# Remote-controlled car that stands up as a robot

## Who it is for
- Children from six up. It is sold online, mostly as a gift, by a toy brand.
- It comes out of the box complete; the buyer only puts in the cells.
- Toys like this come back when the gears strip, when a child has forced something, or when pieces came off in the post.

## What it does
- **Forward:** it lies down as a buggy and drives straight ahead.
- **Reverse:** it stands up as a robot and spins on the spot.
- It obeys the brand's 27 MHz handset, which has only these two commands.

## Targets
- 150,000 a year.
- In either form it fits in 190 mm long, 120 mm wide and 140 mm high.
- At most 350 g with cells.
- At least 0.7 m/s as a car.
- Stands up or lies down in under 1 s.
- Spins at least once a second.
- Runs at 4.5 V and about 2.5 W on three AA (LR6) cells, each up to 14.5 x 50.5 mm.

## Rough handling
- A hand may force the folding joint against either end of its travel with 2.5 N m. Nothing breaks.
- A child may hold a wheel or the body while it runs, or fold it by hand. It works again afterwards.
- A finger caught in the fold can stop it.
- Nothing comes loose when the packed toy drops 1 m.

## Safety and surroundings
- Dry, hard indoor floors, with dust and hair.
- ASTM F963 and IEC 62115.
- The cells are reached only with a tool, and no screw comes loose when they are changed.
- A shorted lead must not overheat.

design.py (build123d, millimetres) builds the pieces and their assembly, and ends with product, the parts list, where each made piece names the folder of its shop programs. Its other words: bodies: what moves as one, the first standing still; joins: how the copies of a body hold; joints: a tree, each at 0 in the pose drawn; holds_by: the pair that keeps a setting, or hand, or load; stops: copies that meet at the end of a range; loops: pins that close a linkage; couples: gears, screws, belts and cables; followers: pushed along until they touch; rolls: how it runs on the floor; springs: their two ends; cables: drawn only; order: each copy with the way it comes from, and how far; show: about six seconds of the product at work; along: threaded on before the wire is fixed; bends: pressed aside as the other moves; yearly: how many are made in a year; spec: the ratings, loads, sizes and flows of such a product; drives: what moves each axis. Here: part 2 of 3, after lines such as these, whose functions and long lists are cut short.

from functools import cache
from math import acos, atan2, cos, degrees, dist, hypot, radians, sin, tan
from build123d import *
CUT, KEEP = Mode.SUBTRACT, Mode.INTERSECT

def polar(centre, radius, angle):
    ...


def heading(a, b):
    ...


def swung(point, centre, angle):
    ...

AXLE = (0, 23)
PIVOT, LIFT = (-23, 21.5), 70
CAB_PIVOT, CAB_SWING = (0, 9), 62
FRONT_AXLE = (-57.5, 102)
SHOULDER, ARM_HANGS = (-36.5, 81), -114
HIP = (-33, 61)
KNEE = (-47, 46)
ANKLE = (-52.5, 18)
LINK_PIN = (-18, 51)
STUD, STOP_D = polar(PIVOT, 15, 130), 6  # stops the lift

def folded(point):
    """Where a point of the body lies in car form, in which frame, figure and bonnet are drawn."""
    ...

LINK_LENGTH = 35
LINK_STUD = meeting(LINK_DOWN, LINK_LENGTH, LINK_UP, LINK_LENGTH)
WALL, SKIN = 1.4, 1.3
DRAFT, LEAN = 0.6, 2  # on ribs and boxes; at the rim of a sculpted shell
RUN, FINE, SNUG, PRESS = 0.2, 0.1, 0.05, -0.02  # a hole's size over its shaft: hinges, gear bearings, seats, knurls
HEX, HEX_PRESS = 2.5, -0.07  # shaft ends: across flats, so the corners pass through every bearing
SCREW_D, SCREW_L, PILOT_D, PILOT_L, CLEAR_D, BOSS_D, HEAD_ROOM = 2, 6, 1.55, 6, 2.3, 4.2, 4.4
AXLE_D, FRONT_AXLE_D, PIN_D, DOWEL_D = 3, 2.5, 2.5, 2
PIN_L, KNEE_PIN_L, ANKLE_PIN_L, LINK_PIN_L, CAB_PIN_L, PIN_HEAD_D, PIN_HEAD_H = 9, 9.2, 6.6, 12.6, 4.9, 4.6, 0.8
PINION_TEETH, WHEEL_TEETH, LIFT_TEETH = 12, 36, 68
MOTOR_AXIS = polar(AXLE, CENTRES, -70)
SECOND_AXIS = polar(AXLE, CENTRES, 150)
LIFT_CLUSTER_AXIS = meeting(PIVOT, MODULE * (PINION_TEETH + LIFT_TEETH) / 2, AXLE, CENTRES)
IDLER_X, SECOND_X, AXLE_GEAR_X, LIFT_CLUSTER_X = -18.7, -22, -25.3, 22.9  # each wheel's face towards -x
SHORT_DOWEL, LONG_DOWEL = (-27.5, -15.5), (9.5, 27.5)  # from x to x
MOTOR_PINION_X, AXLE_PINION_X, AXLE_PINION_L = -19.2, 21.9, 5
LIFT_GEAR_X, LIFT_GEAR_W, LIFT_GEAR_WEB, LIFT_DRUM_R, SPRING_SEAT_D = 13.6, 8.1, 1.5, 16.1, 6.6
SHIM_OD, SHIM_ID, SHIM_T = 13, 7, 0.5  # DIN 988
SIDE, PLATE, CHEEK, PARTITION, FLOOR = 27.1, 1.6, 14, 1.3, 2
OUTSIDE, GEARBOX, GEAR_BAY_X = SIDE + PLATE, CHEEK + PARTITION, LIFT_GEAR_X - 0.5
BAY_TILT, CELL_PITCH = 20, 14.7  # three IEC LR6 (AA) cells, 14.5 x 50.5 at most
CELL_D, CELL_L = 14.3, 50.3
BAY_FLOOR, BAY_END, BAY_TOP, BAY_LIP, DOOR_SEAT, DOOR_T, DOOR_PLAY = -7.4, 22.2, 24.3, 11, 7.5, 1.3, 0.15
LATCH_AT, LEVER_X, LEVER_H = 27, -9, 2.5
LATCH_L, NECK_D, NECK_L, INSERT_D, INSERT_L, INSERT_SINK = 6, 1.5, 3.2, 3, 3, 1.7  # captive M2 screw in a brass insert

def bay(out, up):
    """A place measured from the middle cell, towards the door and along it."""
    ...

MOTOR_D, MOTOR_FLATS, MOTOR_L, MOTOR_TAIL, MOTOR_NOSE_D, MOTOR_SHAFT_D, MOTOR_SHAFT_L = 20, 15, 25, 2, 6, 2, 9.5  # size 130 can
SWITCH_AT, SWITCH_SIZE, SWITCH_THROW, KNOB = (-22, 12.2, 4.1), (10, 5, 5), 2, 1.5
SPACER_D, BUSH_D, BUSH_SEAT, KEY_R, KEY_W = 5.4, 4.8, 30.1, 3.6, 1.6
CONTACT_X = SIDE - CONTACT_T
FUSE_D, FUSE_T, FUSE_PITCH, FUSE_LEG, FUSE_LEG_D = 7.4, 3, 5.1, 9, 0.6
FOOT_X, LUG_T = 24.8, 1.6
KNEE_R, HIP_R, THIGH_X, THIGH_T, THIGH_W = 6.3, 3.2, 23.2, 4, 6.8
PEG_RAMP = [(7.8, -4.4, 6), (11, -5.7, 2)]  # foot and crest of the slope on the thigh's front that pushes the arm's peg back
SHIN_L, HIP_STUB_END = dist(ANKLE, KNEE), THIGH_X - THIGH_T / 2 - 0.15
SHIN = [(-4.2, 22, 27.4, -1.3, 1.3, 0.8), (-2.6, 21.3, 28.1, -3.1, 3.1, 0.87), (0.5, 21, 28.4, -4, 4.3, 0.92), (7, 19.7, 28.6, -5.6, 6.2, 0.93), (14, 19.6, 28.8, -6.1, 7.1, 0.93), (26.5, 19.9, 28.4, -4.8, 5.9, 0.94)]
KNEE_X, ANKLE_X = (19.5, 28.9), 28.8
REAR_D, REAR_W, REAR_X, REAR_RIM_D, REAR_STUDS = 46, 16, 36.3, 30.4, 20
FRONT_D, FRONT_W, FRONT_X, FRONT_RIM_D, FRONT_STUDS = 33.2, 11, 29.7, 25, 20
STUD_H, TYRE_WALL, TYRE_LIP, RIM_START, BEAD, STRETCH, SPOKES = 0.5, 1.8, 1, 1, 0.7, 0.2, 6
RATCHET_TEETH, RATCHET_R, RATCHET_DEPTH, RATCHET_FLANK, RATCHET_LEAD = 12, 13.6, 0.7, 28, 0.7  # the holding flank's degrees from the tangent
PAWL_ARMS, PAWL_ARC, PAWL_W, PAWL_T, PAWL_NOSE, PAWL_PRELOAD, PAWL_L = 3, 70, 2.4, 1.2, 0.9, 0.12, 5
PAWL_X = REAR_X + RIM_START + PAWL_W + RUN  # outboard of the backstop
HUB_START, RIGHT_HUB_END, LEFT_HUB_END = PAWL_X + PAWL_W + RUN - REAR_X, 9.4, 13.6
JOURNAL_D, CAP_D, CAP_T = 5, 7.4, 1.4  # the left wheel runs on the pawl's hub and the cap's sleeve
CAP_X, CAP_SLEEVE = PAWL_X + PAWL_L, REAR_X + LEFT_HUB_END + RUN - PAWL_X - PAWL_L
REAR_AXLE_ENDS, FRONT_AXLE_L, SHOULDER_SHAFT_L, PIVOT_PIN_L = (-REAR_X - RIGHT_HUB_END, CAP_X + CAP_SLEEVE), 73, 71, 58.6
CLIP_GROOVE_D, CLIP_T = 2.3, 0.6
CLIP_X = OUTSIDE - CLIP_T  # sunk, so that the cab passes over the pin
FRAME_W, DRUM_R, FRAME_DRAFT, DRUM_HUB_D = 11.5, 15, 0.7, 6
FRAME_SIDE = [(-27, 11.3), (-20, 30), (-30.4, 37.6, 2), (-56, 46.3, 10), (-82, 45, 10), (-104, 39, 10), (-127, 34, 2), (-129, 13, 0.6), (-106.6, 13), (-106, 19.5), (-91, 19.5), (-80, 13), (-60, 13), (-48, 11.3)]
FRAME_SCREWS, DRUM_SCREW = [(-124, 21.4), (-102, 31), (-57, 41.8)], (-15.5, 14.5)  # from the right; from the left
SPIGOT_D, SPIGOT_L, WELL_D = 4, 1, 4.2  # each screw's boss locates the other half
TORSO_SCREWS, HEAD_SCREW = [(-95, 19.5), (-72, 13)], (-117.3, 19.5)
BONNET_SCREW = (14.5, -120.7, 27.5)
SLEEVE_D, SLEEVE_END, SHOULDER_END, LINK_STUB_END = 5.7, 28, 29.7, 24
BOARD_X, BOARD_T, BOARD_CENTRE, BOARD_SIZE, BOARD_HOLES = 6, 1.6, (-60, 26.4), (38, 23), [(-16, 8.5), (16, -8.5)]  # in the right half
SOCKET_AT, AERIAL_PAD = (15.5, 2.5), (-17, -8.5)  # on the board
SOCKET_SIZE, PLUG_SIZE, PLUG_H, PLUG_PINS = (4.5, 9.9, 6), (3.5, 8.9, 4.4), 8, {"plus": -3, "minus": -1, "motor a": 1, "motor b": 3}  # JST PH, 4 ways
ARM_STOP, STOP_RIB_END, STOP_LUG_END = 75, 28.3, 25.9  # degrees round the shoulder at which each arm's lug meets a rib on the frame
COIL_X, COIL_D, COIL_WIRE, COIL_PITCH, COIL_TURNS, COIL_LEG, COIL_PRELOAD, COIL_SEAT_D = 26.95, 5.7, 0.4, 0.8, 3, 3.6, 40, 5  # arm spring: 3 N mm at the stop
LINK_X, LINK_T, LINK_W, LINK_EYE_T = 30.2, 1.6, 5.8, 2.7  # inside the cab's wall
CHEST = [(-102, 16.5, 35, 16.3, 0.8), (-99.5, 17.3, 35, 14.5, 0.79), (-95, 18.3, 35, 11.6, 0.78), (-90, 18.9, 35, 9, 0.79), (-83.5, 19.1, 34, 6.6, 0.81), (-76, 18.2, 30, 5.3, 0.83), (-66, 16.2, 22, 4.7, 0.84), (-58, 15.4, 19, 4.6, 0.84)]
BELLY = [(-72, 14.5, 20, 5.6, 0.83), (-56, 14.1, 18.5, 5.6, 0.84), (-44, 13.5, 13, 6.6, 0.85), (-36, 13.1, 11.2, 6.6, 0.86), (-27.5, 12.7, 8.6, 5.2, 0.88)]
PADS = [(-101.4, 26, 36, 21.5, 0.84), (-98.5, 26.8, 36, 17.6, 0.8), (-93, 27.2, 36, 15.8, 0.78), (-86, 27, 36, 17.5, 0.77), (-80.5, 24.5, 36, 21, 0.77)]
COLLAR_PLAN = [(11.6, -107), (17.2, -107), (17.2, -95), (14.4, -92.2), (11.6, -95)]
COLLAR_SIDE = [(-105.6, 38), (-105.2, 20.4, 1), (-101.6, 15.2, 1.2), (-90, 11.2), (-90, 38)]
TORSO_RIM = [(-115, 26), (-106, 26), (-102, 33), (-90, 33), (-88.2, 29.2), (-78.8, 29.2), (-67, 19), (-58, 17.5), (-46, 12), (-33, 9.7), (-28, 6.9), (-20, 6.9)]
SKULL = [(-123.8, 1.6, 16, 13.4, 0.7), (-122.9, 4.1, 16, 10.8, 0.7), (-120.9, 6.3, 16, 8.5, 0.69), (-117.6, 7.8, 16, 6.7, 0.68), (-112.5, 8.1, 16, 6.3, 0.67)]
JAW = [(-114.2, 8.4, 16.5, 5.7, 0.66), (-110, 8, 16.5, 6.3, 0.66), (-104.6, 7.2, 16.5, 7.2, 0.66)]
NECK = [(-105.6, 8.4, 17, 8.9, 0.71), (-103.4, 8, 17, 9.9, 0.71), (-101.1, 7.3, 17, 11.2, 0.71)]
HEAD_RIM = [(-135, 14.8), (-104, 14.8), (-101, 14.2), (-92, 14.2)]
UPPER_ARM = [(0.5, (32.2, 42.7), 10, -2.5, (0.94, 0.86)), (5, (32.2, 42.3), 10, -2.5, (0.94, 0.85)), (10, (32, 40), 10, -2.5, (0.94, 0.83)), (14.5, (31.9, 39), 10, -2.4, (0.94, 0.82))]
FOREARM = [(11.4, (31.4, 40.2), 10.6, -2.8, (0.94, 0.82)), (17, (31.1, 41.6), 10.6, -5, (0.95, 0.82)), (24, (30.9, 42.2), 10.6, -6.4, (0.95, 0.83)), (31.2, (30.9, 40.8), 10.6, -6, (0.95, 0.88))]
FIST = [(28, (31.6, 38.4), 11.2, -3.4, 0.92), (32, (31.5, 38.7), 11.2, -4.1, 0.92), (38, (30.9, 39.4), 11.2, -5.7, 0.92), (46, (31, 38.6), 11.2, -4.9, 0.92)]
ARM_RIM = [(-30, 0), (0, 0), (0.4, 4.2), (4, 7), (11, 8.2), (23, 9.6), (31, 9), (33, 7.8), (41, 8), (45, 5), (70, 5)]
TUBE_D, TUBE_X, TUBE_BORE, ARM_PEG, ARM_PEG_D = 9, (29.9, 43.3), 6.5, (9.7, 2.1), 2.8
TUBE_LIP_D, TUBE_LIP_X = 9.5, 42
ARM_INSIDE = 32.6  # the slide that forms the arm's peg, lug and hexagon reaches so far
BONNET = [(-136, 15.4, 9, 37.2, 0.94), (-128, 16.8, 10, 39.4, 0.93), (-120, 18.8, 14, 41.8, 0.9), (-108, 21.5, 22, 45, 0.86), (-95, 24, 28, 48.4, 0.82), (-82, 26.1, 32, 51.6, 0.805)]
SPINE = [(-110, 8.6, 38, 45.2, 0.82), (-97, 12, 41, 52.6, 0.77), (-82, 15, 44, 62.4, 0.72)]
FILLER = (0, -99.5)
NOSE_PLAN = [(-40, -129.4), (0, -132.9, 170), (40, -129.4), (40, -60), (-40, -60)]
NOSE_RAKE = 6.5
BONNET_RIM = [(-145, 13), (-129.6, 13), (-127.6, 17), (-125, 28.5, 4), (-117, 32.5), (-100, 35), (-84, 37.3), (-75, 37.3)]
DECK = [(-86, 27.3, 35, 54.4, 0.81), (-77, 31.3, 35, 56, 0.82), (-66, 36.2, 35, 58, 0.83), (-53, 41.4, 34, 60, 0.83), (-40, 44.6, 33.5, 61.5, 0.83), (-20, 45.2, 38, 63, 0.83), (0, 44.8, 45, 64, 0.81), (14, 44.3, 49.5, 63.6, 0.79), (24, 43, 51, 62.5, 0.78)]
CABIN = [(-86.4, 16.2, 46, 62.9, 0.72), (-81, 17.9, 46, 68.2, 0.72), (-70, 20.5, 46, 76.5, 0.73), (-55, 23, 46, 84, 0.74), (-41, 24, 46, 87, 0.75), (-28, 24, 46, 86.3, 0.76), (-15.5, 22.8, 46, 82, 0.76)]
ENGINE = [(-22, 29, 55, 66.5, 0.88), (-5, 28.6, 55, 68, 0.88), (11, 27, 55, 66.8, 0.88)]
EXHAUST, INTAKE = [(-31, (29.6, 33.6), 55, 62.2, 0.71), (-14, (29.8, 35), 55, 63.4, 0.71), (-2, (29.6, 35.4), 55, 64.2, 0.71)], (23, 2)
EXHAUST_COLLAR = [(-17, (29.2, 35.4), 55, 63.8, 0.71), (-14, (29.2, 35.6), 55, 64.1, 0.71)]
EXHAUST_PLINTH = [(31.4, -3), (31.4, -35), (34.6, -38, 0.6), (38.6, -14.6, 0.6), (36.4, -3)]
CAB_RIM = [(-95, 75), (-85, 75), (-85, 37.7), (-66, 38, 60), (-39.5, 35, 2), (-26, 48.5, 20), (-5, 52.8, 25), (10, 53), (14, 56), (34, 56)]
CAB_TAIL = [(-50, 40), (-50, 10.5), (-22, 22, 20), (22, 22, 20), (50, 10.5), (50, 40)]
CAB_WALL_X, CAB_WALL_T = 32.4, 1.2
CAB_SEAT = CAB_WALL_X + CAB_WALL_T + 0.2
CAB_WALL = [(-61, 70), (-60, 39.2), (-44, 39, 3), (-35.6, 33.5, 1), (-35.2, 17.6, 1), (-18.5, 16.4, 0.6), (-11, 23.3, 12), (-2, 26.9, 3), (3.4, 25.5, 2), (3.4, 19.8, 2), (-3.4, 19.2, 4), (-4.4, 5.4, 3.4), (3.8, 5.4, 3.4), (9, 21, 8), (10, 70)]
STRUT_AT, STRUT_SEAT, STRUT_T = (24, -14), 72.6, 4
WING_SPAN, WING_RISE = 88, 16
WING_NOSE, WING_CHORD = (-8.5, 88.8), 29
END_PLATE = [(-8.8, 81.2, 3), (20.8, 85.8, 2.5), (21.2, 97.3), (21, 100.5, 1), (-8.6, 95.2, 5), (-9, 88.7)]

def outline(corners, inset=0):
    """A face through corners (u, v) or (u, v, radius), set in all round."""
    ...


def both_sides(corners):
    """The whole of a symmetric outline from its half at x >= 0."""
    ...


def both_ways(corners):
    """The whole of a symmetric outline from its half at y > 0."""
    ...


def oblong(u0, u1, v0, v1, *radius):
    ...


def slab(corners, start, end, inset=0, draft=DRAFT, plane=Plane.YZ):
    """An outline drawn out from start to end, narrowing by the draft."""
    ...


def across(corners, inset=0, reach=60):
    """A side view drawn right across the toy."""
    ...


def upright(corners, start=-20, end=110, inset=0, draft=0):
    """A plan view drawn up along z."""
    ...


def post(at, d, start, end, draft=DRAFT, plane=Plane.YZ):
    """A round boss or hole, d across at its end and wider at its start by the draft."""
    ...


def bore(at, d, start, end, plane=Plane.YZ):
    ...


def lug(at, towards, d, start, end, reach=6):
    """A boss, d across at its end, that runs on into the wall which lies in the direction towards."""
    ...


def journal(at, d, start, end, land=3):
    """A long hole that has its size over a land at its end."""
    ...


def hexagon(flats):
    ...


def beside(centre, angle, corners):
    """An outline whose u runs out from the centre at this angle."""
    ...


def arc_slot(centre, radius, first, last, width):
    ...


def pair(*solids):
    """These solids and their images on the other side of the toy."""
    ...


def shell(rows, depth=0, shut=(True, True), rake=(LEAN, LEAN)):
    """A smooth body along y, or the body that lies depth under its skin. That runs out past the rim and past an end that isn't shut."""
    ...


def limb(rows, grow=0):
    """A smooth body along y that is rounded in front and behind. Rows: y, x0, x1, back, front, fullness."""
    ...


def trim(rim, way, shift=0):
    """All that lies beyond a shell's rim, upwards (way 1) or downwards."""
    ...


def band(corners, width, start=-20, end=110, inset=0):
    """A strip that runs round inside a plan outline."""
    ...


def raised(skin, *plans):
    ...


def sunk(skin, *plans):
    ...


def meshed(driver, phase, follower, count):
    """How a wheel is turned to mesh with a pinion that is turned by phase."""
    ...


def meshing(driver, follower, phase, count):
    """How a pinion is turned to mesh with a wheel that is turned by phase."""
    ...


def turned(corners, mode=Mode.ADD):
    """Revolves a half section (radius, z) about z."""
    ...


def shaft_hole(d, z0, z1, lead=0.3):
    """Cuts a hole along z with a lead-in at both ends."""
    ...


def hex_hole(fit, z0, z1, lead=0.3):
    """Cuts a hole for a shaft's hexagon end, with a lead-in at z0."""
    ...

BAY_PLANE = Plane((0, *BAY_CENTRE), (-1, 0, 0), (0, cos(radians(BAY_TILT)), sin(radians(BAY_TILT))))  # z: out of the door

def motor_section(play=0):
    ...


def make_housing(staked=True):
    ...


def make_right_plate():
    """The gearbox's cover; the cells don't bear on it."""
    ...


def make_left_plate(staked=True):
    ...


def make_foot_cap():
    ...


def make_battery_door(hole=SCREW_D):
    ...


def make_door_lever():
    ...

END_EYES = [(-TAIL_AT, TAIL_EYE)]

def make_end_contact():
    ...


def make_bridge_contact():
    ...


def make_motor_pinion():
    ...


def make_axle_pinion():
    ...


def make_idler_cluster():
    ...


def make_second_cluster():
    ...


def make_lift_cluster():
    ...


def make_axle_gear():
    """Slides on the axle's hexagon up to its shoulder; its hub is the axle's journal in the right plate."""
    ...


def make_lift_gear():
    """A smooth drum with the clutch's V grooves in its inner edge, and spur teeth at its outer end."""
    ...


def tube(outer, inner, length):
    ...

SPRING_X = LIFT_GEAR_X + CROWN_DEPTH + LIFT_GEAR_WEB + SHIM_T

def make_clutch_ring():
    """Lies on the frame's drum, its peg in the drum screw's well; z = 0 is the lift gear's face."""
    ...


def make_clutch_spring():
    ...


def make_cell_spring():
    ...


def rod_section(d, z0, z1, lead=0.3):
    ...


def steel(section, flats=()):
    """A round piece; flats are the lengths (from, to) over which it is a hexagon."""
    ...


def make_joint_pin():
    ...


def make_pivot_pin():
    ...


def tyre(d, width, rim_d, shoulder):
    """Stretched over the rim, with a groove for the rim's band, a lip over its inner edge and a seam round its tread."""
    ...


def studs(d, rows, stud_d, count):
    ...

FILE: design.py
@cache
def make_rear_tyre():
    with BuildPart() as rubber:
        turned(tyre(REAR_D, REAR_W, REAR_RIM_D, 2))
        cell = upright([(17.6, -2.9, 0.5), (20.2, -3.4, 0.5), (20.5, 0, 12), (20.2, 3.4, 0.5), (17.6, 2.9, 0.5)], 0, REAR_W - 2, draft=DRAFT)  # cored from the inner side
        add([Rot(0, 0, 24 * k) * cell for k in range(15)], mode=CUT)
        add(studs(REAR_D, (4, 6.5, 9.5, 12), 2.3, REAR_STUDS))
        for z, way, turn in ((REAR_W - 2, 1, 0.25), (2, -1, 0.75)):  # shoulder chevrons
            chevron = slab([(-2.3, z + way * 0.8), (0, z - way * 0.7), (2.3, z + way * 0.8), (0, z + way * 0.4)], REAR_D / 2 - 1.8, REAR_D / 2 - 0.4, draft=0)
            add([Rot(0, 0, 360 * (k + turn) / REAR_STUDS) * chevron for k in range(REAR_STUDS)])
    return rubber.part


@cache
def make_front_tyre():
    with BuildPart() as rubber:
        turned(tyre(FRONT_D, FRONT_W, FRONT_RIM_D, 1))
        add(studs(FRONT_D, (1.8, 3.2, 4.6, 6.4, 7.8, 9.2), 1.1, FRONT_STUDS))
    return rubber.part


def barrel(rim_d, width):
    """The rim's outside from the inner edge up: two bead seats and a band that keeps the tyre on."""
    r, a, b = rim_d / 2, TYRE_WALL + 0.1, width - TYRE_WALL - 0.1
    return [(r - 0.02, RIM_START), (r, a), (r + BEAD - 0.15, a + 0.4), (r + BEAD, width / 2), (r + BEAD - 0.15, b - 0.4), (r, b), (r - 0.05, width - 0.2, 0.3)]


def spokes(side_view, gap):
    """Twin ribs on the dish; side_view is (radius, z)."""
    low, high = (pick(z for _, z in side_view) for pick in (min, max))
    ribs = [upright(oblong(x - 0.55, x + 0.55, 0, 20), low - 0.5, high + 0.5, draft=DRAFT) & across(side_view) for x in (-gap / 2, gap / 2)]
    return [Rot(0, 0, 90 + 360 * k / SPOKES) * rib for k in range(SPOKES) for rib in ribs]


def gussets(count, side_view):
    """Webs from the hub to the back of the dish; side_view is (radius, z)."""
    web = upright(oblong(-0.65, 0.65, 0, 20), max(z for _, z in side_view), -2, draft=DRAFT) & across(side_view)
    return [Rot(0, 0, 90 + 360 * k / count) * web for k in range(count)]


def rear_rim(hub_end, hub):
    """hub: its inner end's corners (radius, z), from the axis out to the dish."""
    r, top = REAR_RIM_D / 2, REAR_W - 0.2
    with BuildPart() as rim:
        turned([(RATCHET_R + 0.15, RIM_START), *barrel(REAR_RIM_D, REAR_W), (r - 1.7, top), (r - 2.2, top - 1.6), (7.5, 9.7, 3), (4.9, 9.7), (4.7, top - 1.3, 0.3), *hub_end, *hub,
                (8, 8.2, 3), (RATCHET_R, top - 3)])
        add(spokes([(4.3, 9.1), (8, 9.1), (r - 2, top - 2.2), (r - 2.5, top - 1.3), (4.3, 12.6)], 2.6))
        add(gussets(SPOKES, [(2.6, HUB_START + 0.6), (4.2, HUB_START + 0.6), (7.6, 8.7), (2.6, 8.7)]))
    return rim.part


@cache
def make_right_rear_rim():
    """Pressed on the axle's hexagon until its hub meets the axle gear's."""
    start = BUSH_SEAT + RUN - REAR_X
    with BuildPart() as rim:
        add(rear_rim([(3.4, REAR_W - 1.5), (3.25, RIGHT_HUB_END), (0, RIGHT_HUB_END)], [(0, start), (SPACER_D / 2, start), (3, 8.1)]))
        add(post((0, 0), AXLE_D + RUN, start, RIM_START, plane=Plane.XY), mode=CUT)
        hex_hole(HEX_PRESS, RIM_START, RIGHT_HUB_END, 0.15)
    return rim.part


@cache
def make_left_rear_rim():
    """Each tooth has a long ramp and a steeper flank, which holds the pawls but lets them click over when the wheel is forced."""
    pitch, crest = 360 / RATCHET_TEETH, RATCHET_R - RATCHET_DEPTH
    flank = degrees(RATCHET_DEPTH / tan(radians(RATCHET_FLANK)) / RATCHET_R)
    ramp = (pitch - flank) / 2
    tooth = [(RATCHET_R, 0), (crest, flank, 1), ((RATCHET_R + crest) / 2 / cos(radians(ramp)), flank + ramp, 11)]
    ring = [(*polar((0, 0), radius, k * pitch + angle), *r) for k in range(RATCHET_TEETH) for radius, angle, *r in tooth]
    with BuildPart() as rim:
        add(rear_rim([(CAP_D / 2 + 0.2, REAR_W - 1.5), (CAP_D / 2 + 0.15, LEFT_HUB_END), (0, LEFT_HUB_END)], [(0, HUB_START), (3.8, HUB_START), (3.9, 8.1)]))
        add(bore((0, 0), 2 * RATCHET_R + 1, RIM_START, REAR_W - 3.2, Plane.XY) - upright(ring, RIM_START, REAR_W - 3.2, 0, DRAFT))
        turned([(0, RIM_START), (RATCHET_R + 0.3, RIM_START), (crest - 0.3, RIM_START + 1.3 * RATCHET_LEAD), (0, RIM_START + 1.3 * RATCHET_LEAD)], CUT)
        shaft_hole(JOURNAL_D + FINE, HUB_START, LEFT_HUB_END)
    return rim.part


def pawl_arms(start):
    """Springy arms from z = start up, with round noses in the left rim's ratchet; the noses are bevelled for the wheel to slide on."""
    bend, tip, top = RATCHET_R - RATCHET_DEPTH - 0.35 - PAWL_T / 2, RATCHET_R + PAWL_PRELOAD, start + PAWL_W
    with BuildPart() as arms:
        with BuildSketch(Plane.XY.offset(start)):
            Circle(3.4)
            for k in range(PAWL_ARMS):
                nose = 360 * k / PAWL_ARMS - 0.7
                add(arc_slot((0, 0), bend, nose - PAWL_ARC - 4, nose - 3, PAWL_T))
                add(outline(beside((0, 0), nose - PAWL_ARC - 4, both_ways([(0, 1.7), (bend + PAWL_T / 2, 1, 0.6)]))))
                add(outline(beside((0, 0), nose, [(bend - 0.2, -2.6), (tip - 0.35, -0.65), (bend + 0.2, -0.3)])))
            with PolarLocations(tip - PAWL_NOSE, PAWL_ARMS, -0.7):
                Circle(PAWL_NOSE)
        extrude(amount=PAWL_W)
        turned([(tip - RATCHET_LEAD, top), (tip + 1, top), (tip + 1, top - RATCHET_LEAD - 1)], CUT)
    return arms.part


@cache
def make_pawl():
    """On the axle's hexagon: it drives the left wheel forward, and leaves it behind in reverse."""
    with BuildPart() as pawl:
        add(pawl_arms(0))
        turned(rod_section(JOURNAL_D, 0.5, PAWL_L))
        hex_hole(SNUG, 0, PAWL_L)
    return pawl.part


BACKSTOP_L, BACKSTOP_LAND = PAWL_X - RUN - SIDE, 4.5  # the axle runs on the land, in the plate


@cache
def make_backstop():
    """The axle's left bush, keyed in the plate and shut in by the pawl. Its arms keep the left wheel from rolling back, so in reverse the robot spins round that wheel."""
    seat, arms = BUSH_SEAT - SIDE, BACKSTOP_L - PAWL_W
    with BuildPart() as backstop:
        turned([(0, 0), (BUSH_D / 2 - 0.2, 0), (BUSH_D / 2, 0.3), (BUSH_D / 2, seat), (SPACER_D / 2, seat), (SPACER_D / 2 + 0.08, arms), (0, arms)])
        add([pawl_arms(arms), upright(oblong(-KEY_R, -1.8, -KEY_W / 2, KEY_W / 2), arms + 1, 0, draft=DRAFT)])
        shaft_hole(AXLE_D + FINE, 0, BACKSTOP_L, 0.2)
        add(post((0, 0), AXLE_D + RUN + 0.1, BACKSTOP_L, BACKSTOP_LAND, plane=Plane.XY), mode=CUT)
    return backstop.part


@cache
def make_axle_cap():
    """Pressed on the axle's hexagon until its sleeve meets the pawl's hub."""
    with BuildPart() as cap:
        turned([*rod_section(JOURNAL_D - 2 * CAP_SLEEVE * tan(radians(DRAFT)), 0, CAP_SLEEVE)[:3], (JOURNAL_D / 2, CAP_SLEEVE), (CAP_D / 2, CAP_SLEEVE), (CAP_D / 2 - 0.05, CAP_SLEEVE + CAP_T, 0.6), (0, CAP_SLEEVE + CAP_T)])
        hex_hole(HEX_PRESS, 0, CAP_SLEEVE + 0.2)
    return cap.part


@cache
def make_front_rim():
    r, top, hub = FRONT_RIM_D / 2, FRONT_W - 0.2, SLEEVE_END + 0.3 - FRONT_X
    with BuildPart() as rim:
        turned([(r - 1.1, RIM_START), *barrel(FRONT_RIM_D, FRONT_W), (r - 1.5, top), (r - 2, top - 1.2), (6, 7.6), (5.2, 8.4), (0, 8.4), (0, hub), (2.7, hub), (2.85, 6.4), (6.2, 6.2), (r - 1.25, top - 2.5)])
        add(spokes([(5, 7), (r - 1.8, top - 1.6), (r - 2.2, top - 1.1), (5, 8.35)], 2.1))
        add(gussets(SPOKES, [(2.3, 0), (3, 0), (9.4, 6.4), (9.4, 8.1), (6.2, 6.9), (2.3, 6.9)]))
        turned([(0, hub), (FRONT_AXLE_D / 2 + 0.3, hub), ((FRONT_AXLE_D + PRESS) / 2, hub + 0.3), ((FRONT_AXLE_D + PRESS) / 2, 7), (0, 7)], CUT)
    return rim.part


# ---- Frame, in car form
def frame_body(depth=0):
    """The +x half of the frame, or what lies depth inside it."""
    start, end = -depth, FRAME_W - min(depth, SKIN)
    return [slab(FRAME_SIDE, start, end, depth, FRAME_DRAFT), post(PIVOT, 2 * (DRUM_R - depth) - 0.3, start, end, FRAME_DRAFT)]


def frame_openings():
    """What is cut through the half's rim from the parting: the recess for the head, holes for screws and their driver."""
    recess = upright([(-3, -104), (8.8, -104), (8.8, -124.6, 8.7), (-3, -124.6)], 12, 17.6)
    seats = [*TORSO_SCREWS, HEAD_SCREW]
    return [recess, *(bore((0, y), CLEAR_D, z - 1, z + 2.5, Plane.XY) for y, z in seats), *(bore((0, y), 5.4, 30, 50, Plane.XY) for y, z in seats)]


FRAME_JOURNALS = [(FRONT_AXLE, FRONT_AXLE_D + RUN, SLEEVE_END, 2.8), (SHOULDER, AXLE_D + RUN, SHOULDER_END, 3.2), (HIP, PIN_D + PRESS, HIP_STUB_END, 4.6), (LINK_PIN, PIN_D + PRESS, LINK_STUB_END, 4.8)]


STOP_SEAT = (COIL_D + COIL_WIRE) / 2  # rib and lug clear the spring's coil and seat its legs


def frame_half(heads, threads):
    """The +x half, with wells for the screws at heads and bosses for those at threads."""
    inside, root = FRAME_W - SKIN, FRAME_W - 0.5
    (screw_x, screw_y, screw_z), (head_y, head_z) = BONNET_SCREW, HEAD_SCREW
    bosses = [lug(at, towards, d, root, -WALL - 1) if towards else post(at, d, root, -WALL - 1)
              for at, towards in zip([*FRAME_SCREWS, DRUM_SCREW], (180, None, 80, -43)) for d in [HEAD_ROOM + 2.2 if at in heads else BOSS_D]]
    notch = upright([(screw_x - CLEAR_D / 2, screw_y - CLEAR_D / 2, 1.1), (20, screw_y - 1.3), (20, screw_y + 1.3), (screw_x - CLEAR_D / 2, screw_y + CLEAR_D / 2, 1.1)])
    sleeves = [(FRONT_AXLE, SLEEVE_D, SLEEVE_END), (FRONT_AXLE, SLEEVE_D + 1, FRAME_W + 0.6), (SHOULDER, 5.6, COIL_X - COIL_WIRE), (SHOULDER, COIL_SEAT_D, SHOULDER_END), (HIP, 5, HIP_STUB_END), (LINK_PIN, 6, LINK_STUB_END)]
    with BuildPart() as half:
        add(frame_body())
        add([room - bosses for room in frame_body(WALL)], mode=CUT)
        add([*(post(folded(at), d, root, end) for at, d, end in sleeves), *(post(at, SPIGOT_D, 0.5, -SPIGOT_L) for at in threads),
             *(slab(beside(folded(SHOULDER), ARM_STOP, oblong(inner, 6.2, -2.4, 0)), end, root, (end - STOP_RIB_END) * tan(radians(DRAFT)), -DRAFT) for inner, end in ((STOP_SEAT, STOP_RIB_END), (1.8, COIL_X - COIL_WIRE))),  # stops the arm
             post(PIVOT, DRUM_HUB_D, inside + 0.5, 8.8),
             slab(oblong(head_y - 6, head_y + 3, head_z - 0.1, head_z + WALL + 0.1), inside + 0.5, 0),  # carries the head
             slab(oblong(screw_y - 3.2, screw_y + 3.2, screw_z - WALL, screw_z), root, screw_x + 2),  # carries the bonnet
             slab(oblong(-115.1, -113.9, screw_z - 3.4, screw_z + 1), root, screw_x + 2.4),
             upright([(root, -128.3), (13, -127.3, 4), (14.2, -125.4), (root, -125)], 13.2, 14.4)])
        add([*frame_openings(), notch, *(journal(folded(at), d, 7, end, land) for at, d, end, land in FRAME_JOURNALS),
             *(post(at, WELL_D, FRAME_W + 1, SPIGOT_L + WALL) + bore(at, CLEAR_D, 0, 3) + bore(at, SPIGOT_D + RUN, 0, SPIGOT_L) for at in heads),
             *(post(at, PILOT_D, -SPIGOT_L, PILOT_L - SPIGOT_L) for at in threads)], mode=CUT)
    return half.part


STUD_SWEEP = (heading(PIVOT, STUD), heading(PIVOT, STUD) + LIFT)
WIRE_WINDOW = [polar(PIVOT, 10, -2), polar(PIVOT, 20, -2), polar(PIVOT, 26, 45), polar(PIVOT, 20, 92), polar(PIVOT, 10, 92)]
BOARD_BOSSES = [(BOARD_CENTRE[0] + y, BOARD_CENTRE[1] + z) for y, z in BOARD_HOLES]


def stop_slot(rim=0):
    """Its sides stay clear of the stud; only its ends meet it."""
    return arc_slot(PIVOT, dist(PIVOT, STUD), STUD_SWEEP[0] + 0.8, STUD_SWEEP[1] - 1, STOP_D + 0.7 + 2 * rim)


@cache
def make_right_frame():
    with BuildPart() as frame:
        add(frame_half(FRAME_SCREWS, [DRUM_SCREW]))
        add([post(PIVOT, DRUM_HUB_D, FRAME_W - 0.5, CHEEK), *(post(at, BOSS_D, FRAME_W - 0.5, BOARD_X) for at in BOARD_BOSSES),
             slab([(-30.4, 6.2), (-28, 6.2), (-28, 7.9), (-30.4, 9.2)], 0, WALL, draft=0)])  # locates the torso
        add([journal(PIVOT, AXLE_D + RUN, 6, CHEEK), *(post(at, PILOT_D, BOARD_X, BOARD_X + 4.9) for at in BOARD_BOSSES)], mode=CUT)
        extrude(Plane.YZ.offset(FRAME_W - 0.5) * stop_slot(1), CHEEK - FRAME_W - 0.1)
        extrude(Plane.YZ.offset(FRAME_W - SKIN - 0.2) * stop_slot(), CHEEK - FRAME_W + SKIN, mode=CUT)
        mirror(about=Plane.YZ, mode=Mode.REPLACE)
    return frame.part


@cache
def make_left_frame():
    with BuildPart() as frame:
        add(frame_half([DRUM_SCREW], FRAME_SCREWS))
        add(post(PIVOT, DRUM_HUB_D - 0.04, FRAME_W - 0.5, LIFT_GEAR_X - RUN))  # centres the clutch ring
        add([bore(PIVOT, AXLE_D + FINE, 0, 20), slab(WIRE_WINDOW, 0, 9)], mode=CUT)
    return frame.part


@cache
def make_receiver_board():
    with BuildPart() as board:
        with BuildSketch():
            RectangleRounded(*BOARD_SIZE, 1)
            with Locations(*BOARD_HOLES):
                Circle(1.1, mode=CUT)
            with Locations(*((SOCKET_AT[0], SOCKET_AT[1] + pin) for pin in PLUG_PINS.values())):
                Circle(0.375, mode=CUT)
        extrude(amount=BOARD_T)
    return board.part


# ---- The figure, in car form: it faces -z
def chest(depth=0):
    return shell(CHEST, depth, rake=(LEAN, 34))


def belly(depth=0):
    return shell(BELLY, depth, shut=(False, False))


def torso_bodies(depth=0):
    ends = upright(oblong(-SHOULDER_END - 0.1, SHOULDER_END + 0.1, -100, -70), 36, 20, -depth, 1)
    stubs = bore(folded(SHOULDER), TUBE_D - 2 * depth, -35, 35) & ends
    collar = upright(COLLAR_PLAN, 36 + depth, 10, depth, DRAFT) & across(COLLAR_SIDE, depth)
    return [chest(depth), belly(depth), shell(PADS, depth), stubs, *pair(collar)]


def frame_passage(grow=0):
    return upright(oblong(-FRAME_W - 0.6, FRAME_W + 0.6, -110, -97), 40, 19.2 - grow, -grow, 1)


@cache
def make_torso():
    breastplate = both_sides([(0, -82.6), (7.8, -83.4, 5), (16, -94), (10.5, -97), (10.5, -100.6)])
    breast_panel = both_sides([(6.9, -90.1, 0.4), (6.8, -98.6, 0.4), (0, -99.8, 30)])
    windscreen = both_sides([(8.2, -55), (8.9, -81.4, 0.4)])
    side_window = upright([(10.5, -55), (10.3, -81, 12), (13.3, -87.6, 1.6), (22, -87.6), (22, -55)], 0, 18) & across([(-89.5, 0), (-89.5, 9.6), (-79, 14.2, 14), (-54, 11.4), (-54, 0)])
    shield = both_sides([(0, -41.3), (7.5, -43.6, 0.6), (9, -54, 20), (12.2, -69), (8.2, -69), (6.2, -55.6), (4.6, -55.6), (0, -59, 6)])
    shield_edge = both_sides([(0, -41.3), (7.5, -43.6, 0.6), (9, -54, 20), (12.6, -71)])
    armour, stud = [(17.6, -93.6), (20.4, -97.4, 2), (25.6, -98.2, 1), (25.4, -82.6, 0.6), (21, -85)], [(19.6, -91.6), (21.8, -88.2), (24.6, -91), (22.6, -94.6)]
    vents = [upright(oblong(-1.9, 1.9, -40.6, -38.2), 0, 12), *pair(upright([(4.9, -41.7), (7, -42.3), (6.5, -38.5), (5.1, -38.5)], 0, 12))]
    navel, (breast, *others) = (0, -50.4), torso_bodies()
    with BuildPart() as torso:
        add(breast)
        add(sunk(shell(CHEST, 0.35, (True, False), (LEAN, 34)), upright(windscreen, 0, 14), *pair(side_window)), mode=CUT)
        add([*others, *pair(bore(folded(SHOULDER), TUBE_LIP_D, 27.5, SHOULDER_END - 0.3))])
        add(raised(chest(-0.55), upright(breastplate) - upright(breast_panel) - (band(breastplate, 0.5, inset=0.8) & upright(oblong(-20, 20, -93, -80)))))
        add(raised(belly(-0.45), upright(shield) - band(shield_edge, 0.5, inset=0.9) - bore(navel, 9.4, 0, 12, Plane.XY), band(oblong(-4.9, 4.9, -37, -32.6), 1, 0, 12)))
        add(raised(shell(PADS, -0.4), *pair(upright(armour, 0, 30) - upright(stud))))
        add(sunk(belly(0.35), *vents, bore(navel, 7, 0, 12, Plane.XY)), mode=CUT)
        add([*torso_bodies(SKIN), trim(TORSO_RIM, 1), frame_passage(), upright(both_sides([(6.6, -26), (5.4, -30.8)]))], mode=CUT)
        add(raised(chest(SKIN / 2), *(post((0, y), BOSS_D, 0, z, plane=Plane.XY) for y, z in TORSO_SCREWS)))
        add([post((0, y), PILOT_D, z + 1, z - PILOT_L + 0.4, plane=Plane.XY) for y, z in TORSO_SCREWS], mode=CUT)
    return torso.part


def head_bodies(depth=0):
    skull = [(-123.4, 3.6, 16, 11.4, 0.7), *SKULL[2:]] if depth else SKULL
    neck = [(-108, 7, 17, 9.4, 0.71), NECK[-1]] if depth else NECK
    return [shell(skull, depth, shut=(True, False)), shell(JAW, depth), shell(neck, depth, shut=(False, False))]


@cache
def make_head():
    y, z = HEAD_SCREW
    eye = upright([(1.2, -114.5), (1.2, -116.3), (5.6, -116.4), (7, -118.8), (9, -118.8), (9, -114.5)], 0, 13.2)
    crest = both_sides([(0, -118.2), (2.2, -120.2), (2, -122), (1.3, -122), (1.4, -120.4), (0, -119.2)])
    brow = both_sides([(0, -116.5), (5.4, -116.7), (6.8, -119.1), (9, -119.1), (9, -120), (6.2, -120), (4.9, -117.7), (0, -117.4)])
    with BuildPart() as head:
        add(head_bodies())
        add(raised(shell(JAW, -0.2), upright(both_sides([(4.3, -104.9), (7, -109.6), (7.2, -112.4)]), 0, 15.5)))  # cheeks
        add(raised(shell(JAW, -0.4), upright(both_sides([(2.8, -105.1), (6, -113)]), 0, 13)))  # mouth guard
        add(raised(shell(JAW, -0.65), upright(oblong(-0.4, 0.4, -112.7, -105.4), 0, 13)))
        add(raised(shell(SKULL, -0.3), upright(crest, 0, 13.6), upright(brow, 0, 15.5)))
        add(sunk(shell(SKULL, 0.3), *pair(eye)), mode=CUT)
        add([*head_bodies(WALL), trim(HEAD_RIM, 1)], mode=CUT)
        add(raised(shell(SKULL, WALL / 2), post((0, y), BOSS_D, 5, 14, plane=Plane.XY)) + [post((0, y), BOSS_D - 0.1, 13.5, z, plane=Plane.XY)])
        add(post((0, y), PILOT_D, z + 1, z - PILOT_L - 2, plane=Plane.XY), mode=CUT)
    return head.part


def arm_bodies(depth=0):
    upper = [(TUBE_D / 2 - 1, *UPPER_ARM[1][1:]), *UPPER_ARM[2:]] if depth else UPPER_ARM
    fist = [*FIST[:-1], (FIST[-1][0] - 0.4 * depth, *FIST[-1][1:])]
    return [shell(upper, depth, shut=(True, False)), shell(FOREARM, depth), shell(fist, depth, shut=(False, True), rake=(LEAN, 15))]


@cache
def make_left_arm():
    """From the shoulder along y; it faces -z."""
    guard = slab([(13.4, 12), (14.4, 0.6, 4), (20, -3.6, 9), (27.6, -1.4, 3), (29.6, 12)], 37, 46, draft=0)
    knuckle = slab([(32.6, 12), (33, 0.4, 1), (38.4, -2.8, 1), (42.4, 0.8, 1), (42.7, 12)], 36, 44, draft=0)
    vents = [upright([(31.8, y, 0.6), (35, y - 1.6, 4), (38.2, y, 0.6), (35, y + 1.6, 4)], -10, 0) for y in (17.4, 24.1)]
    facet = upright([(32.9, 4.2), (41.2, 4.2), (39, 9), (37.3, 12.2), (32.9, 12.2)], -10, 6)
    fingers = [across([(y, z), (50, z), (50, z - 3), (y - 0.05, z - 3)]) for y, z in ((41.6, -3.1), (42.3, -0.5), (43, 2.1))]
    stop = beside((0, 0), ARM_STOP - LIFT - ARM_HANGS, [(STOP_SEAT, 0), (6.2, 0), (6.2, 2, 1), (4.2, 4, 0.5), (STOP_SEAT, 4)])
    with BuildPart() as arm:
        add(arm_bodies())
        add(raised(shell(FOREARM, -0.45), guard) + raised(shell(FIST, -0.45), knuckle) + raised(shell(UPPER_ARM, -0.4), facet))
        add([*sunk(shell(FOREARM, 0.35), *vents), *fingers], mode=CUT)
        add([*arm_bodies(SKIN), trim(ARM_RIM, 1)], mode=CUT)
        add([bore((0, 0), TUBE_D, *TUBE_X), bore((0, 0), TUBE_LIP_D, TUBE_LIP_X, TUBE_X[1]),
             post(ARM_PEG, ARM_PEG_D, 32.8, THIGH_X + 0.3),  # the thigh pushes the peg, and tucks the arm in as the body goes down
             slab(stop, ARM_INSIDE, STOP_LUG_END, (STOP_RIB_END - ARM_INSIDE) * tan(radians(DRAFT)))])
        add([post((0, 0), TUBE_BORE, TUBE_X[1] + 0.1, 37.2), slab(hexagon(HEX + HEX_PRESS), TUBE_X[0], SHOULDER_SHAFT_L / 2 + 0.3, draft=0),
             slab(hexagon(HEX + HEX_PRESS), TUBE_X[0], TUBE_X[0] + 0.2, -0.2, 45)], mode=CUT)
    return arm.part


@cache
def make_right_arm():
    return mirror(make_left_arm(), Plane.YZ)


@cache
def make_thigh():
    """From the hip along x to the knee."""
    length = dist(HIP, KNEE)
    front = [(3.7, -4), *PEG_RAMP, (length - KNEE_R + 1.2, -4.6)]
    flange = [*front, (length - KNEE_R + 0.3, -3.2), (8, -1.4), (3.2, -1.4)]  # broad in front, and clear of the folded shin behind
    with BuildPart() as thigh:
        with BuildSketch():
            with Locations((length, 0)):
                Circle(KNEE_R)
            Circle(HIP_R)
            add(outline([(0, -3), (3.7, -3.6), (length, -4), (length, 4), (0, HIP_R - 0.1)]))
            add(outline([(4.2, -3.6), (1.6, -6.4, 0.3), (0.5, -5.4, 0.3), (2, -2)]))  # the tab under the arm's peg
        extrude(amount=THIGH_T / 2, both=True)
        for way in (-1, 1):
            add(upright(flange, 0, way * THIGH_W / 2, draft=1))
            add(upright(oblong(4.5, length - KNEE_R - 1, -1, 2.2, 1), way * 3, way * 0.8, draft=2), mode=CUT)
        with Locations((0, 0), (length, 0)):
            Hole((PIN_D + RUN) / 2)
    return thigh.part


def through_shin(corners, draft):
    """A front view drawn both ways from the shin's parting plane."""
    return upright(corners, 0, 10, 0, draft) + upright(corners, 0, -10, 0, draft)


KNEE_SLOT = (THIGH_X - THIGH_T / 2 - 0.2, THIGH_X + THIGH_T / 2 + 0.2)
ANKLE_SLOT = (FOOT_X - LUG_T / 2 - 0.3, FOOT_X + LUG_T / 2 + 0.3)

def shin_pocket(grow=0):
    return upright([(21.9, 7.7), (26.8, 7.7), (26.8, 19), (KNEE_SLOT[1], 21), (KNEE_SLOT[1], 26), (KNEE_SLOT[0], 26), (KNEE_SLOT[0], 9.6), (21.9, 8.6)], 7, -9, -grow, -DRAFT) & across([(27, 5 + grow), (15, 5.7 + grow), (7, 4.5 + grow), (7, -12), (27, -12)])


@cache
def make_left_shin():
    """From the ankle along y; it faces +z and is hollow behind."""
    guard = [(18, 13.6), (20.4, 13.6), (23.3, 16.2), (25.6, 12.4), (31, 12), (31, 24.9), (18, 24.9)]
    with BuildPart() as shin:
        add([limb(SHIN), bore((SHIN_L, 0), 2 * KNEE_R + 0.2, 10, 40) & through_shin(oblong(*KNEE_X, 15, 45), 1)])
        add([*raised(limb(SHIN, 0.3), through_shin(guard, DRAFT)), slab(both_ways([(-2.6, 2.7, 2.4), (2.6, 2.7, 6), (9, 0.3)]), 26.4, ANKLE_X, draft=0)])  # the pin's seat
        add([shin_pocket(), through_shin(oblong(*KNEE_SLOT, 24.4, 40), -DRAFT), through_shin(oblong(*ANKLE_SLOT, -8, 6.4), -DRAFT)], mode=CUT)
        add([bore((SHIN_L, 0), PIN_D + PRESS, 18, 30), bore((0, 0), PIN_D + PRESS, ANKLE_X - ANKLE_PIN_L - 0.1, 30)], mode=CUT)
    return shin.part


@cache
def make_right_shin():
    return mirror(make_left_shin(), Plane.YZ)


# ---- Bonnet, cab and wing, in car form
def nose(depth=0):
    return upright(NOSE_PLAN, 7, 66, depth, NOSE_RAKE)


def bonnet_bodies(depth=0):
    return [shell(BONNET, depth, shut=(False, False)) & nose(depth), shell(SPINE, depth, shut=(True, False))]


def under_bonnet(shift=0):
    chin = slab([(-25, 22 + shift), (0, 10.6 + shift, 45), (25, 22 + shift), (25, 0), (-25, 0)], 120, 146, 0, 0, Plane.XZ)
    return [trim(BONNET_RIM, -1, shift), chin]


@cache
def make_bonnet():
    x, y, z = BONNET_SCREW
    bulge = [(17.4, -87, 1.5), (14.4, -97, 20), (14.2, -109, 14), (16.2, -119, 0.5), (18.6, -114, 4), (22.4, -90, 1.5)]
    lamp = [(19.6, -96, 0.3), (16, -105, 14), (16.6, -115.6, 0.3), (19, -107, 14)]
    brow = both_sides([(0, -119.4), (8.4, -120, 2), (14.4, -125.6), (13.8, -126.5), (8.2, -121.2, 2), (0, -120.6)])
    louvres = [across([(y, z), (y - 0.08, z - 4.6), (y + 2, z - 4.6), (y + 2, z)]) for z in (27, 21.6, 16.2) for y in [-131.9 + (z - 7) * tan(radians(NOSE_RAKE))]]
    with BuildPart() as bonnet:
        add(bonnet_bodies())
        add(raised(shell(BONNET, -0.5), *pair(upright(bulge, 36)), upright(brow, 30), bore((0, -125), 3.6, 30, 60, Plane.XY)))
        add(raised(shell(BONNET, -0.9), *pair(upright(lamp, 36))))
        add(raised(shell(SPINE, -0.45), band(both_sides([(6.4, -108, 0.6), (12.6, -78)]), 1, 44) & upright(oblong(-20, 20, -110, -86))))
        add(raised(shell(SPINE, -1.3), post(FILLER, 8.4, 47, 58, 3, Plane.XY) - post(FILLER, 6, 59, 46, 3, Plane.XY)))
        add(pair(*(upright(oblong(3.8, 11.6, -140, -127.4), 8, 45, draft=-DRAFT) - nose(0.55) - louvres).solids()), mode=CUT)
        add([*bonnet_bodies(WALL), *under_bonnet()], mode=CUT)
        add(raised(shell(BONNET, WALL / 2), *pair(post((x, y), BOSS_D, 46, z, plane=Plane.XY))))
        add(pair(post((x, y), PILOT_D, z - 1, z + PILOT_L + 3, plane=Plane.XY)), mode=CUT)
    return bonnet.part


def cabin(depth=0):
    return shell(CABIN, depth, shut=(False, True), rake=(0, 5))


def cab_bodies(depth=0):
    x, y = STRUT_AT
    block = upright(oblong(x - 3.8, x + 3.8, y - 6.5, y + 5, 1.6), 54 - depth, STRUT_SEAT - depth, depth, 1)
    return [shell(DECK, depth, shut=(False, False)), cabin(depth), shell(ENGINE, depth, rake=(LEAN, 20)), *pair(block)]


def cab_wall_sheet(reach=CAB_WALL_T):
    """The room between the inner wall's two drafted faces."""
    spread = 65 * tan(radians(DRAFT))
    return slab([(CAB_WALL_X, 5), (CAB_WALL_X + reach, 5), (CAB_WALL_X + reach + spread, 70), (CAB_WALL_X - spread, 70)], -20, 70, 0, 0, Plane.XZ)


@cache
def make_cab():
    x, y = STRUT_AT
    windscreen = both_sides([(0, -80.6, 30), (10.2, -77.4, 0.8), (10.2, -50.5, 0.8), (0, -54.6, 30)])
    roof_panel = both_sides([(9, -44, 1), (10, -26, 1)])
    side_window = upright([(16.2, -77), (15.6, -56, 40), (15.4, -32, 1), (30, -32), (30, -77)], 55, 90, draft=-1) & across([(-82, 58), (-26, 65.4), (-26, 95), (-82, 95)])
    window_frame = upright([(14.8, -79.6), (13.8, -56, 40), (13.6, -28.6, 2), (30, -28.6), (30, -79.6)], 50, 90)
    sill = across([(-83, 50), (-83, 54.6), (-24, 63.2), (-24, 50)])
    with BuildPart() as cab:
        add(cab_bodies())
        add(raised(cabin(-0.5), band(windscreen, 1.2, 60, inset=-2), upright(oblong(-12.5, 12.5, -84.4, -83.2), 56)))
        add(raised(shell(CABIN, -0.4), *pair(window_frame)) + raised(shell(CABIN, -1), sill) + raised(shell(DECK, -0.5), *pair(upright(EXHAUST_PLINTH, 52))))
        add(sunk(shell(CABIN, 0.35), *pair(side_window), upright(roof_panel, 78)) + sunk(cabin(0.3), upright(windscreen, 60)), mode=CUT)
        add(pair(*(shell(rows) - shell(DECK, WALL / 2) for rows in (EXHAUST, EXHAUST_COLLAR)), post(INTAKE, 5, 61, 71.5, 3, Plane.XY)))
        add([*cab_bodies(WALL), trim(CAB_RIM, -1), upright(CAB_TAIL), *pair(post(INTAKE, 2.6, 60, 70.2, 3, Plane.XY))], mode=CUT)
        wall = (slab(CAB_WALL, CAB_WALL_X - 2, CAB_SEAT + 2, draft=0) & cab_wall_sheet()) - (across(oblong(-70, 20, 50, 80)) - shell(DECK, WALL / 2))
        add(pair(*wall.solids()))
        add(pair(*(bore(at, PIN_D + RUN, CAB_WALL_X - 2, CAB_SEAT + 2) for at in (CAB_PIVOT, LINK_STUD)), bore((x, y), CLEAR_D, STRUT_SEAT - 3, STRUT_SEAT + 1, Plane.XY)), mode=CUT)
    return cab.part


STRUT_FRONT = [(-19, STRUT_SEAT), WING_NOSE]


@cache
def make_wing():
    x, y = STRUT_AT
    blade = Plane((0, *WING_NOSE), (1, 0, 0), (0, -sin(radians(WING_RISE)), cos(radians(WING_RISE))))
    end = WING_SPAN / 2
    with BuildPart() as wing:
        add(blade.location * across([(0, -0.7, 0.5), (WING_CHORD, -0.7, 0.5), (WING_CHORD, 0.7, 0.5), (19, 2.1), (17, 1.3), (8, 1.9), (3.5, 1.9), (0, 0.7, 0.5)], reach=end - 0.8))
        add(blade.location * (shell([(5, 2.5, 0, 2.2, 0.71), (14, 4.2, 0, 3.4, 0.71), (WING_CHORD - 0.6, 4.4, 0, 3.5, 0.71)])))
        plate = blade.location * slab([(end - 1.8, 0), (end - 1.6, -14), (end - 0.2, -14), (end, 0), (end - 0.2, 14), (end - 1.6, 14)], 8, -36, 0, 0, Plane.XZ)
        strut = across([*STRUT_FRONT, (13, 94.8), (12, 84.5), (-8.5, STRUT_SEAT)]) & upright(oblong(x - STRUT_T / 2, x + STRUT_T / 2, -30, 30), STRUT_SEAT, 96, draft=-DRAFT)
        add(pair(plate & across(END_PLATE), strut))
        add(pair(bore((x, y), PILOT_D, STRUT_SEAT - 1, STRUT_SEAT + 5.2, Plane.XY)), mode=CUT)
    return wing.part


@cache
def make_cab_link():
    """Turns on the body's pin at its origin; the cab's pin is pressed into the thick eye, which points inwards."""
    with BuildPart() as link:
        with BuildSketch(), Locations((LINK_LENGTH / 2, 0)):
            SlotCenterToCenter(LINK_LENGTH, LINK_W)
        extrude(amount=LINK_T)
        Hole((PIN_D + RUN) / 2)
        with Locations((LINK_LENGTH, 0)):
            Cylinder(LINK_W / 2 - 0.2, LINK_EYE_T, align=(Align.CENTER, Align.CENTER, Align.MIN))
            Hole((PIN_D + PRESS) / 2)
    return link.part


@cache
def make_link_bush():
    length = LINK_X - 0.1 - LINK_STUB_END
    with BuildPart() as bush:
        turned([(0, 0), (3.5, 0), (3.4, 4.4, 0.6), (2.3, 4.4), (2.25, length), (0, length)])
        shaft_hole(PIN_D + SNUG, 0, length, 0.2)
    return bush.part


# ---- Bought parts
@cache
def make_screw():
    with BuildPart() as screw:
        turned([(0, -SCREW_L), (0.2, -SCREW_L), (SCREW_D / 2, 1.6 - SCREW_L), (SCREW_D / 2, 0), (1.9, 0), (1.9, 0.96), (1.3, 1.66), (0, 1.66)])
        with Locations((0, 0, 1.66)), PolarLocations(0, 2, angular_range=180):
            Box(2, 0.45, 1.6, mode=CUT)
    return screw.part


def make_door_screw():
    with BuildPart() as screw:
        turned([(0, -LATCH_L), (0.75, -LATCH_L), (SCREW_D / 2, 0.25 - LATCH_L), (SCREW_D / 2, -NECK_L), (NECK_D / 2, -NECK_L), (NECK_D / 2, 0), (2, 0), (2, 0.7), (1.2, 1.6), (0, 1.6)])
        with Locations((0, 0, 1.6)), PolarLocations(0, 2, angular_range=180):
            Box(2, 0.45, 1.6, mode=CUT)
    return screw.part


def make_insert():
    with BuildPart() as insert:
        turned(oblong(SCREW_D / 2, INSERT_D / 2, -INSERT_L, 0))
    return insert.part


def make_fuse():
    """It stands on the contact, with its long leg in the tail's eye at the origin."""
    with BuildPart() as fuse:
        add(bore((-FUSE_PITCH / 2, FUSE_LEG), FUSE_D, -FUSE_T / 2, FUSE_T / 2, Plane.XZ))
        fillet(fuse.edges().filter_by(GeomType.CIRCLE), 1)
        add([bore((x, 0), FUSE_LEG_D, foot, FUSE_LEG, Plane.XY) for x, foot in ((0, 0), (-FUSE_PITCH, 3))])
    return fuse.part


def plug_body(play=0):
    """What enters the socket, with the rib that keys it."""
    (w, l, h), top = PLUG_SIZE, SOCKET_SIZE[2]
    return [upright(oblong(-w / 2, w / 2, -l / 2, l / 2), top - h, top, -play), upright(oblong(0, SOCKET_SIZE[0] / 2, -2, 2), top - h, top, -play)]


def make_socket():
    with BuildPart() as socket:
        Box(*SOCKET_SIZE, align=(Align.CENTER, Align.CENTER, Align.MIN))
        add(plug_body(PRESS / 2), mode=CUT)
        add([bore((0, pin), 0.5, -BOARD_T - 1, 1, Plane.XY) for pin in PLUG_PINS.values()])
    return socket.part


def make_plug():
    with BuildPart() as plug:
        add(plug_body())
        with Locations((0, 0, SOCKET_SIZE[2])):
            Box(*SOCKET_SIZE[:2], PLUG_H - SOCKET_SIZE[2], align=(Align.CENTER, Align.CENTER, Align.MIN))
    return plug.part


def make_washer():
    return tube(5, 2.2, 0.3)


def make_shim():
    return tube(SHIM_OD, SHIM_ID, SHIM_T)


def make_dowel(start, end):
    with BuildPart() as dowel:
        Cylinder(DOWEL_D / 2, end - start, align=(Align.CENTER, Align.CENTER, Align.MIN))
        chamfer(dowel.edges().filter_by(GeomType.CIRCLE), 0.2)
    return dowel.part


def make_clip():
    with BuildPart() as clip:
        with BuildSketch():
            Circle(3)
            Circle(CLIP_GROOVE_D / 2, mode=CUT)
            with Locations((2, 0)):
                Rectangle(4, 1.94, mode=CUT)
        extrude(amount=CLIP_T)
    return clip.part


def make_cell():
    return steel([(0, 0), (6.75, 0), (CELL_D / 2, 0.5), (CELL_D / 2, 48.6), (6.75, 49.1), (2.55, 49.1), (2.55, CELL_L), (0, CELL_L)])


def make_motor():
    with BuildPart() as motor:
        extrude(motor_section(), -MOTOR_L)
        turned([(0, -MOTOR_L - MOTOR_TAIL), (5, -MOTOR_L - MOTOR_TAIL), (5, -1), (MOTOR_NOSE_D / 2, -1), (MOTOR_NOSE_D / 2, 1.6), (0, 1.6)])
        with Locations((0, 6, -MOTOR_L - 1)), GridLocations(9, 0, 2, 1):  # terminals
            Box(1.8, 0.4, 3)
        add(bore((0, 0), MOTOR_SHAFT_D + SNUG, 2, -MOTOR_L + 1, Plane.XY), mode=CUT)
    return motor.part


def make_motor_shaft():
    return steel(rod_section(MOTOR_SHAFT_D, -MOTOR_L + 1.1, MOTOR_SHAFT_L))


def make_switch():
    with BuildPart() as switch:
        Box(*SWITCH_SIZE, align=(Align.CENTER, Align.CENTER, Align.MIN))
        Box(KNOB + SWITCH_THROW, KNOB + 0.1, 4.1, mode=CUT)
        with Locations((0, 0, SWITCH_SIZE[2])), GridLocations(2.5, 0, 3, 1):
            Box(0.6, 0.4, 2.6, align=(Align.CENTER, Align.CENTER, Align.MIN))
    return switch.part


def make_switch_knob():
    with BuildPart() as knob:
        with Locations((0, 0, -0.45)):
            Box(KNOB, KNOB, 4.9)
    return knob.part


# ---- Places
def on(axis, x=0, turn=0, way=1):
    """A piece's z along an axis of the toy at x, pointing to +x or -x, and turned about +x."""
    return Pos(x, *axis) * Rot(turn, 0, 0) * Plane.YZ.location * Rot(0 if way > 0 else 180, 0, 0)


def about(axis, angle):
    return Pos(0, *axis) * Rot(angle, 0, 0) * Pos(0, -axis[0], -axis[1])


BODY, CAB = about(PIVOT, -LIFT), about(CAB_PIVOT, -CAB_SWING)
SIDES = (-1, 1)  # the robot's right, then its left
LINK_END = swung(LINK_STUD, CAB_PIVOT, -CAB_SWING)
SECOND_TURN = meshing(SECOND_AXIS, AXLE, 0, WHEEL_TEETH)
IDLER_TURN = meshing(AXLE, SECOND_AXIS, SECOND_TURN, WHEEL_TEETH)
MOTOR_TURN = meshing(MOTOR_AXIS, AXLE, IDLER_TURN, WHEEL_TEETH)
LIFT_CLUSTER_TURN = meshed(AXLE, 0, LIFT_CLUSTER_AXIS, WHEEL_TEETH)
LIFT_GEAR_TURN = meshed(LIFT_CLUSTER_AXIS, LIFT_CLUSTER_TURN, PIVOT, LIFT_TEETH)
PIN_SEATS = [(HIP, THIGH_X + THIGH_T / 2 + 0.15), (CAB_PIVOT, CAB_SEAT)]
SOCKET = BODY * on(BOARD_CENTRE, BOARD_T - BOARD_X) * Pos(SOCKET_AT)
COIL = BODY * on(folded(SHOULDER), COIL_X, ARM_STOP)
CELLS = [(bay(0, k * CELL_PITCH), way) for k, way in ((-1, -1), (0, 1), (1, -1))]  # and the way that each plus end points
DOOR = BAY_PLANE.location * Pos(0, 0, DOOR_SEAT)


def contact_place(side, up):
    return Plane((side * SIDE, *bay(0, up)), (0, *polar((0, 0), side, BAY_TILT + 90)), (-side, 0, 0)).location


FUSE = contact_place(1, CELL_PITCH) * Pos(END_EYES[0])

if __name__ == "__main__":
    screw, pin, cell, washer = make_screw(), make_joint_pin(), make_cell(), make_washer()
    shin_place = Pos(0, *ANKLE) * Rot(heading(ANKLE, KNEE), 0, 0)
    arm_place = Pos(0, *SHOULDER) * Rot(ARM_HANGS, 0, 0)
    bonnet_seats = [BODY * Pos(side * BONNET_SCREW[0], BONNET_SCREW[1], BONNET_SCREW[2] - WALL) * Rot(180, 0, 0) for side in SIDES]
    assembly = Compound(children=[
        Location() * make_housing(),  # Housing-1
        Location() * make_right_plate(),  # Right plate-1
        Location() * make_left_plate(),  # Left plate-1
        *[Pos(x, 0, 0) * make_foot_cap() for x in (-2 * FOOT_X, 0)],  # Foot cap
        DOOR * make_battery_door(),  # Battery door-1
        DOOR * Pos(-LEVER_X, LATCH_AT, 0) * make_door_lever(),  # Door lever-1
        *[contact_place(side, side * CELL_PITCH) * make_end_contact() for side in SIDES],  # End contact
        *[contact_place(side, -side * CELL_PITCH / 2) * make_bridge_contact() for side in SIDES],  # Bridge contact
        FUSE * make_fuse(),  # Fuse-1
        *[on(at, way * (CONTACT_X - CELL_L), 0, way) * cell for at, way in CELLS],  # Cell
        *[on(at, -way * CONTACT_X, 0, way) * make_cell_spring() for at, way in CELLS],  # Cell spring
        Pos(SWITCH_AT) * make_switch(),  # Switch-1
        Pos(SWITCH_AT) * Pos(-SWITCH_THROW / 2, 0, 0) * make_switch_knob(),  # Switch knob-1
        on(MOTOR_AXIS, -CHEEK, 180, -1) * make_motor(),  # Motor-1
        on(MOTOR_AXIS, -CHEEK, 0, -1) * make_motor_shaft(),  # Motor shaft-1
        on(MOTOR_AXIS, MOTOR_PINION_X, MOTOR_TURN) * make_motor_pinion(),  # Motor pinion-1
        on(AXLE, IDLER_X, IDLER_TURN) * make_idler_cluster(),  # Idler cluster-1
        on(SECOND_AXIS, SECOND_X, SECOND_TURN) * make_second_cluster(),  # Second cluster-1
        on(AXLE, AXLE_GEAR_X) * make_axle_gear(),  # Axle gear-1
        on(AXLE, AXLE_PINION_X) * make_axle_pinion(),  # Axle pinion-1
        on(LIFT_CLUSTER_AXIS, LIFT_CLUSTER_X, LIFT_CLUSTER_TURN) * make_lift_cluster(),  # Lift cluster-1
        on(PIVOT, LIFT_GEAR_X, LIFT_GEAR_TURN) * make_lift_gear(),  # Lift gear-1
        on(PIVOT, LIFT_GEAR_X, LIFT_GEAR_TURN) * make_clutch_ring(),  # Clutch ring-1
        on(PIVOT, SPRING_X - SHIM_T) * make_shim(),  # Thrust washer-1
        on(PIVOT, SPRING_X) * make_clutch_spring(),  # Clutch spring-1
        on(PIVOT, -OUTSIDE, 0, -1) * make_pivot_pin(),  # Pivot pin-1
        on(PIVOT, CLIP_X) * make_clip(),  # Clip-1
        on(SECOND_AXIS, SHORT_DOWEL[0]) * make_dowel(*SHORT_DOWEL),  # Short dowel-1
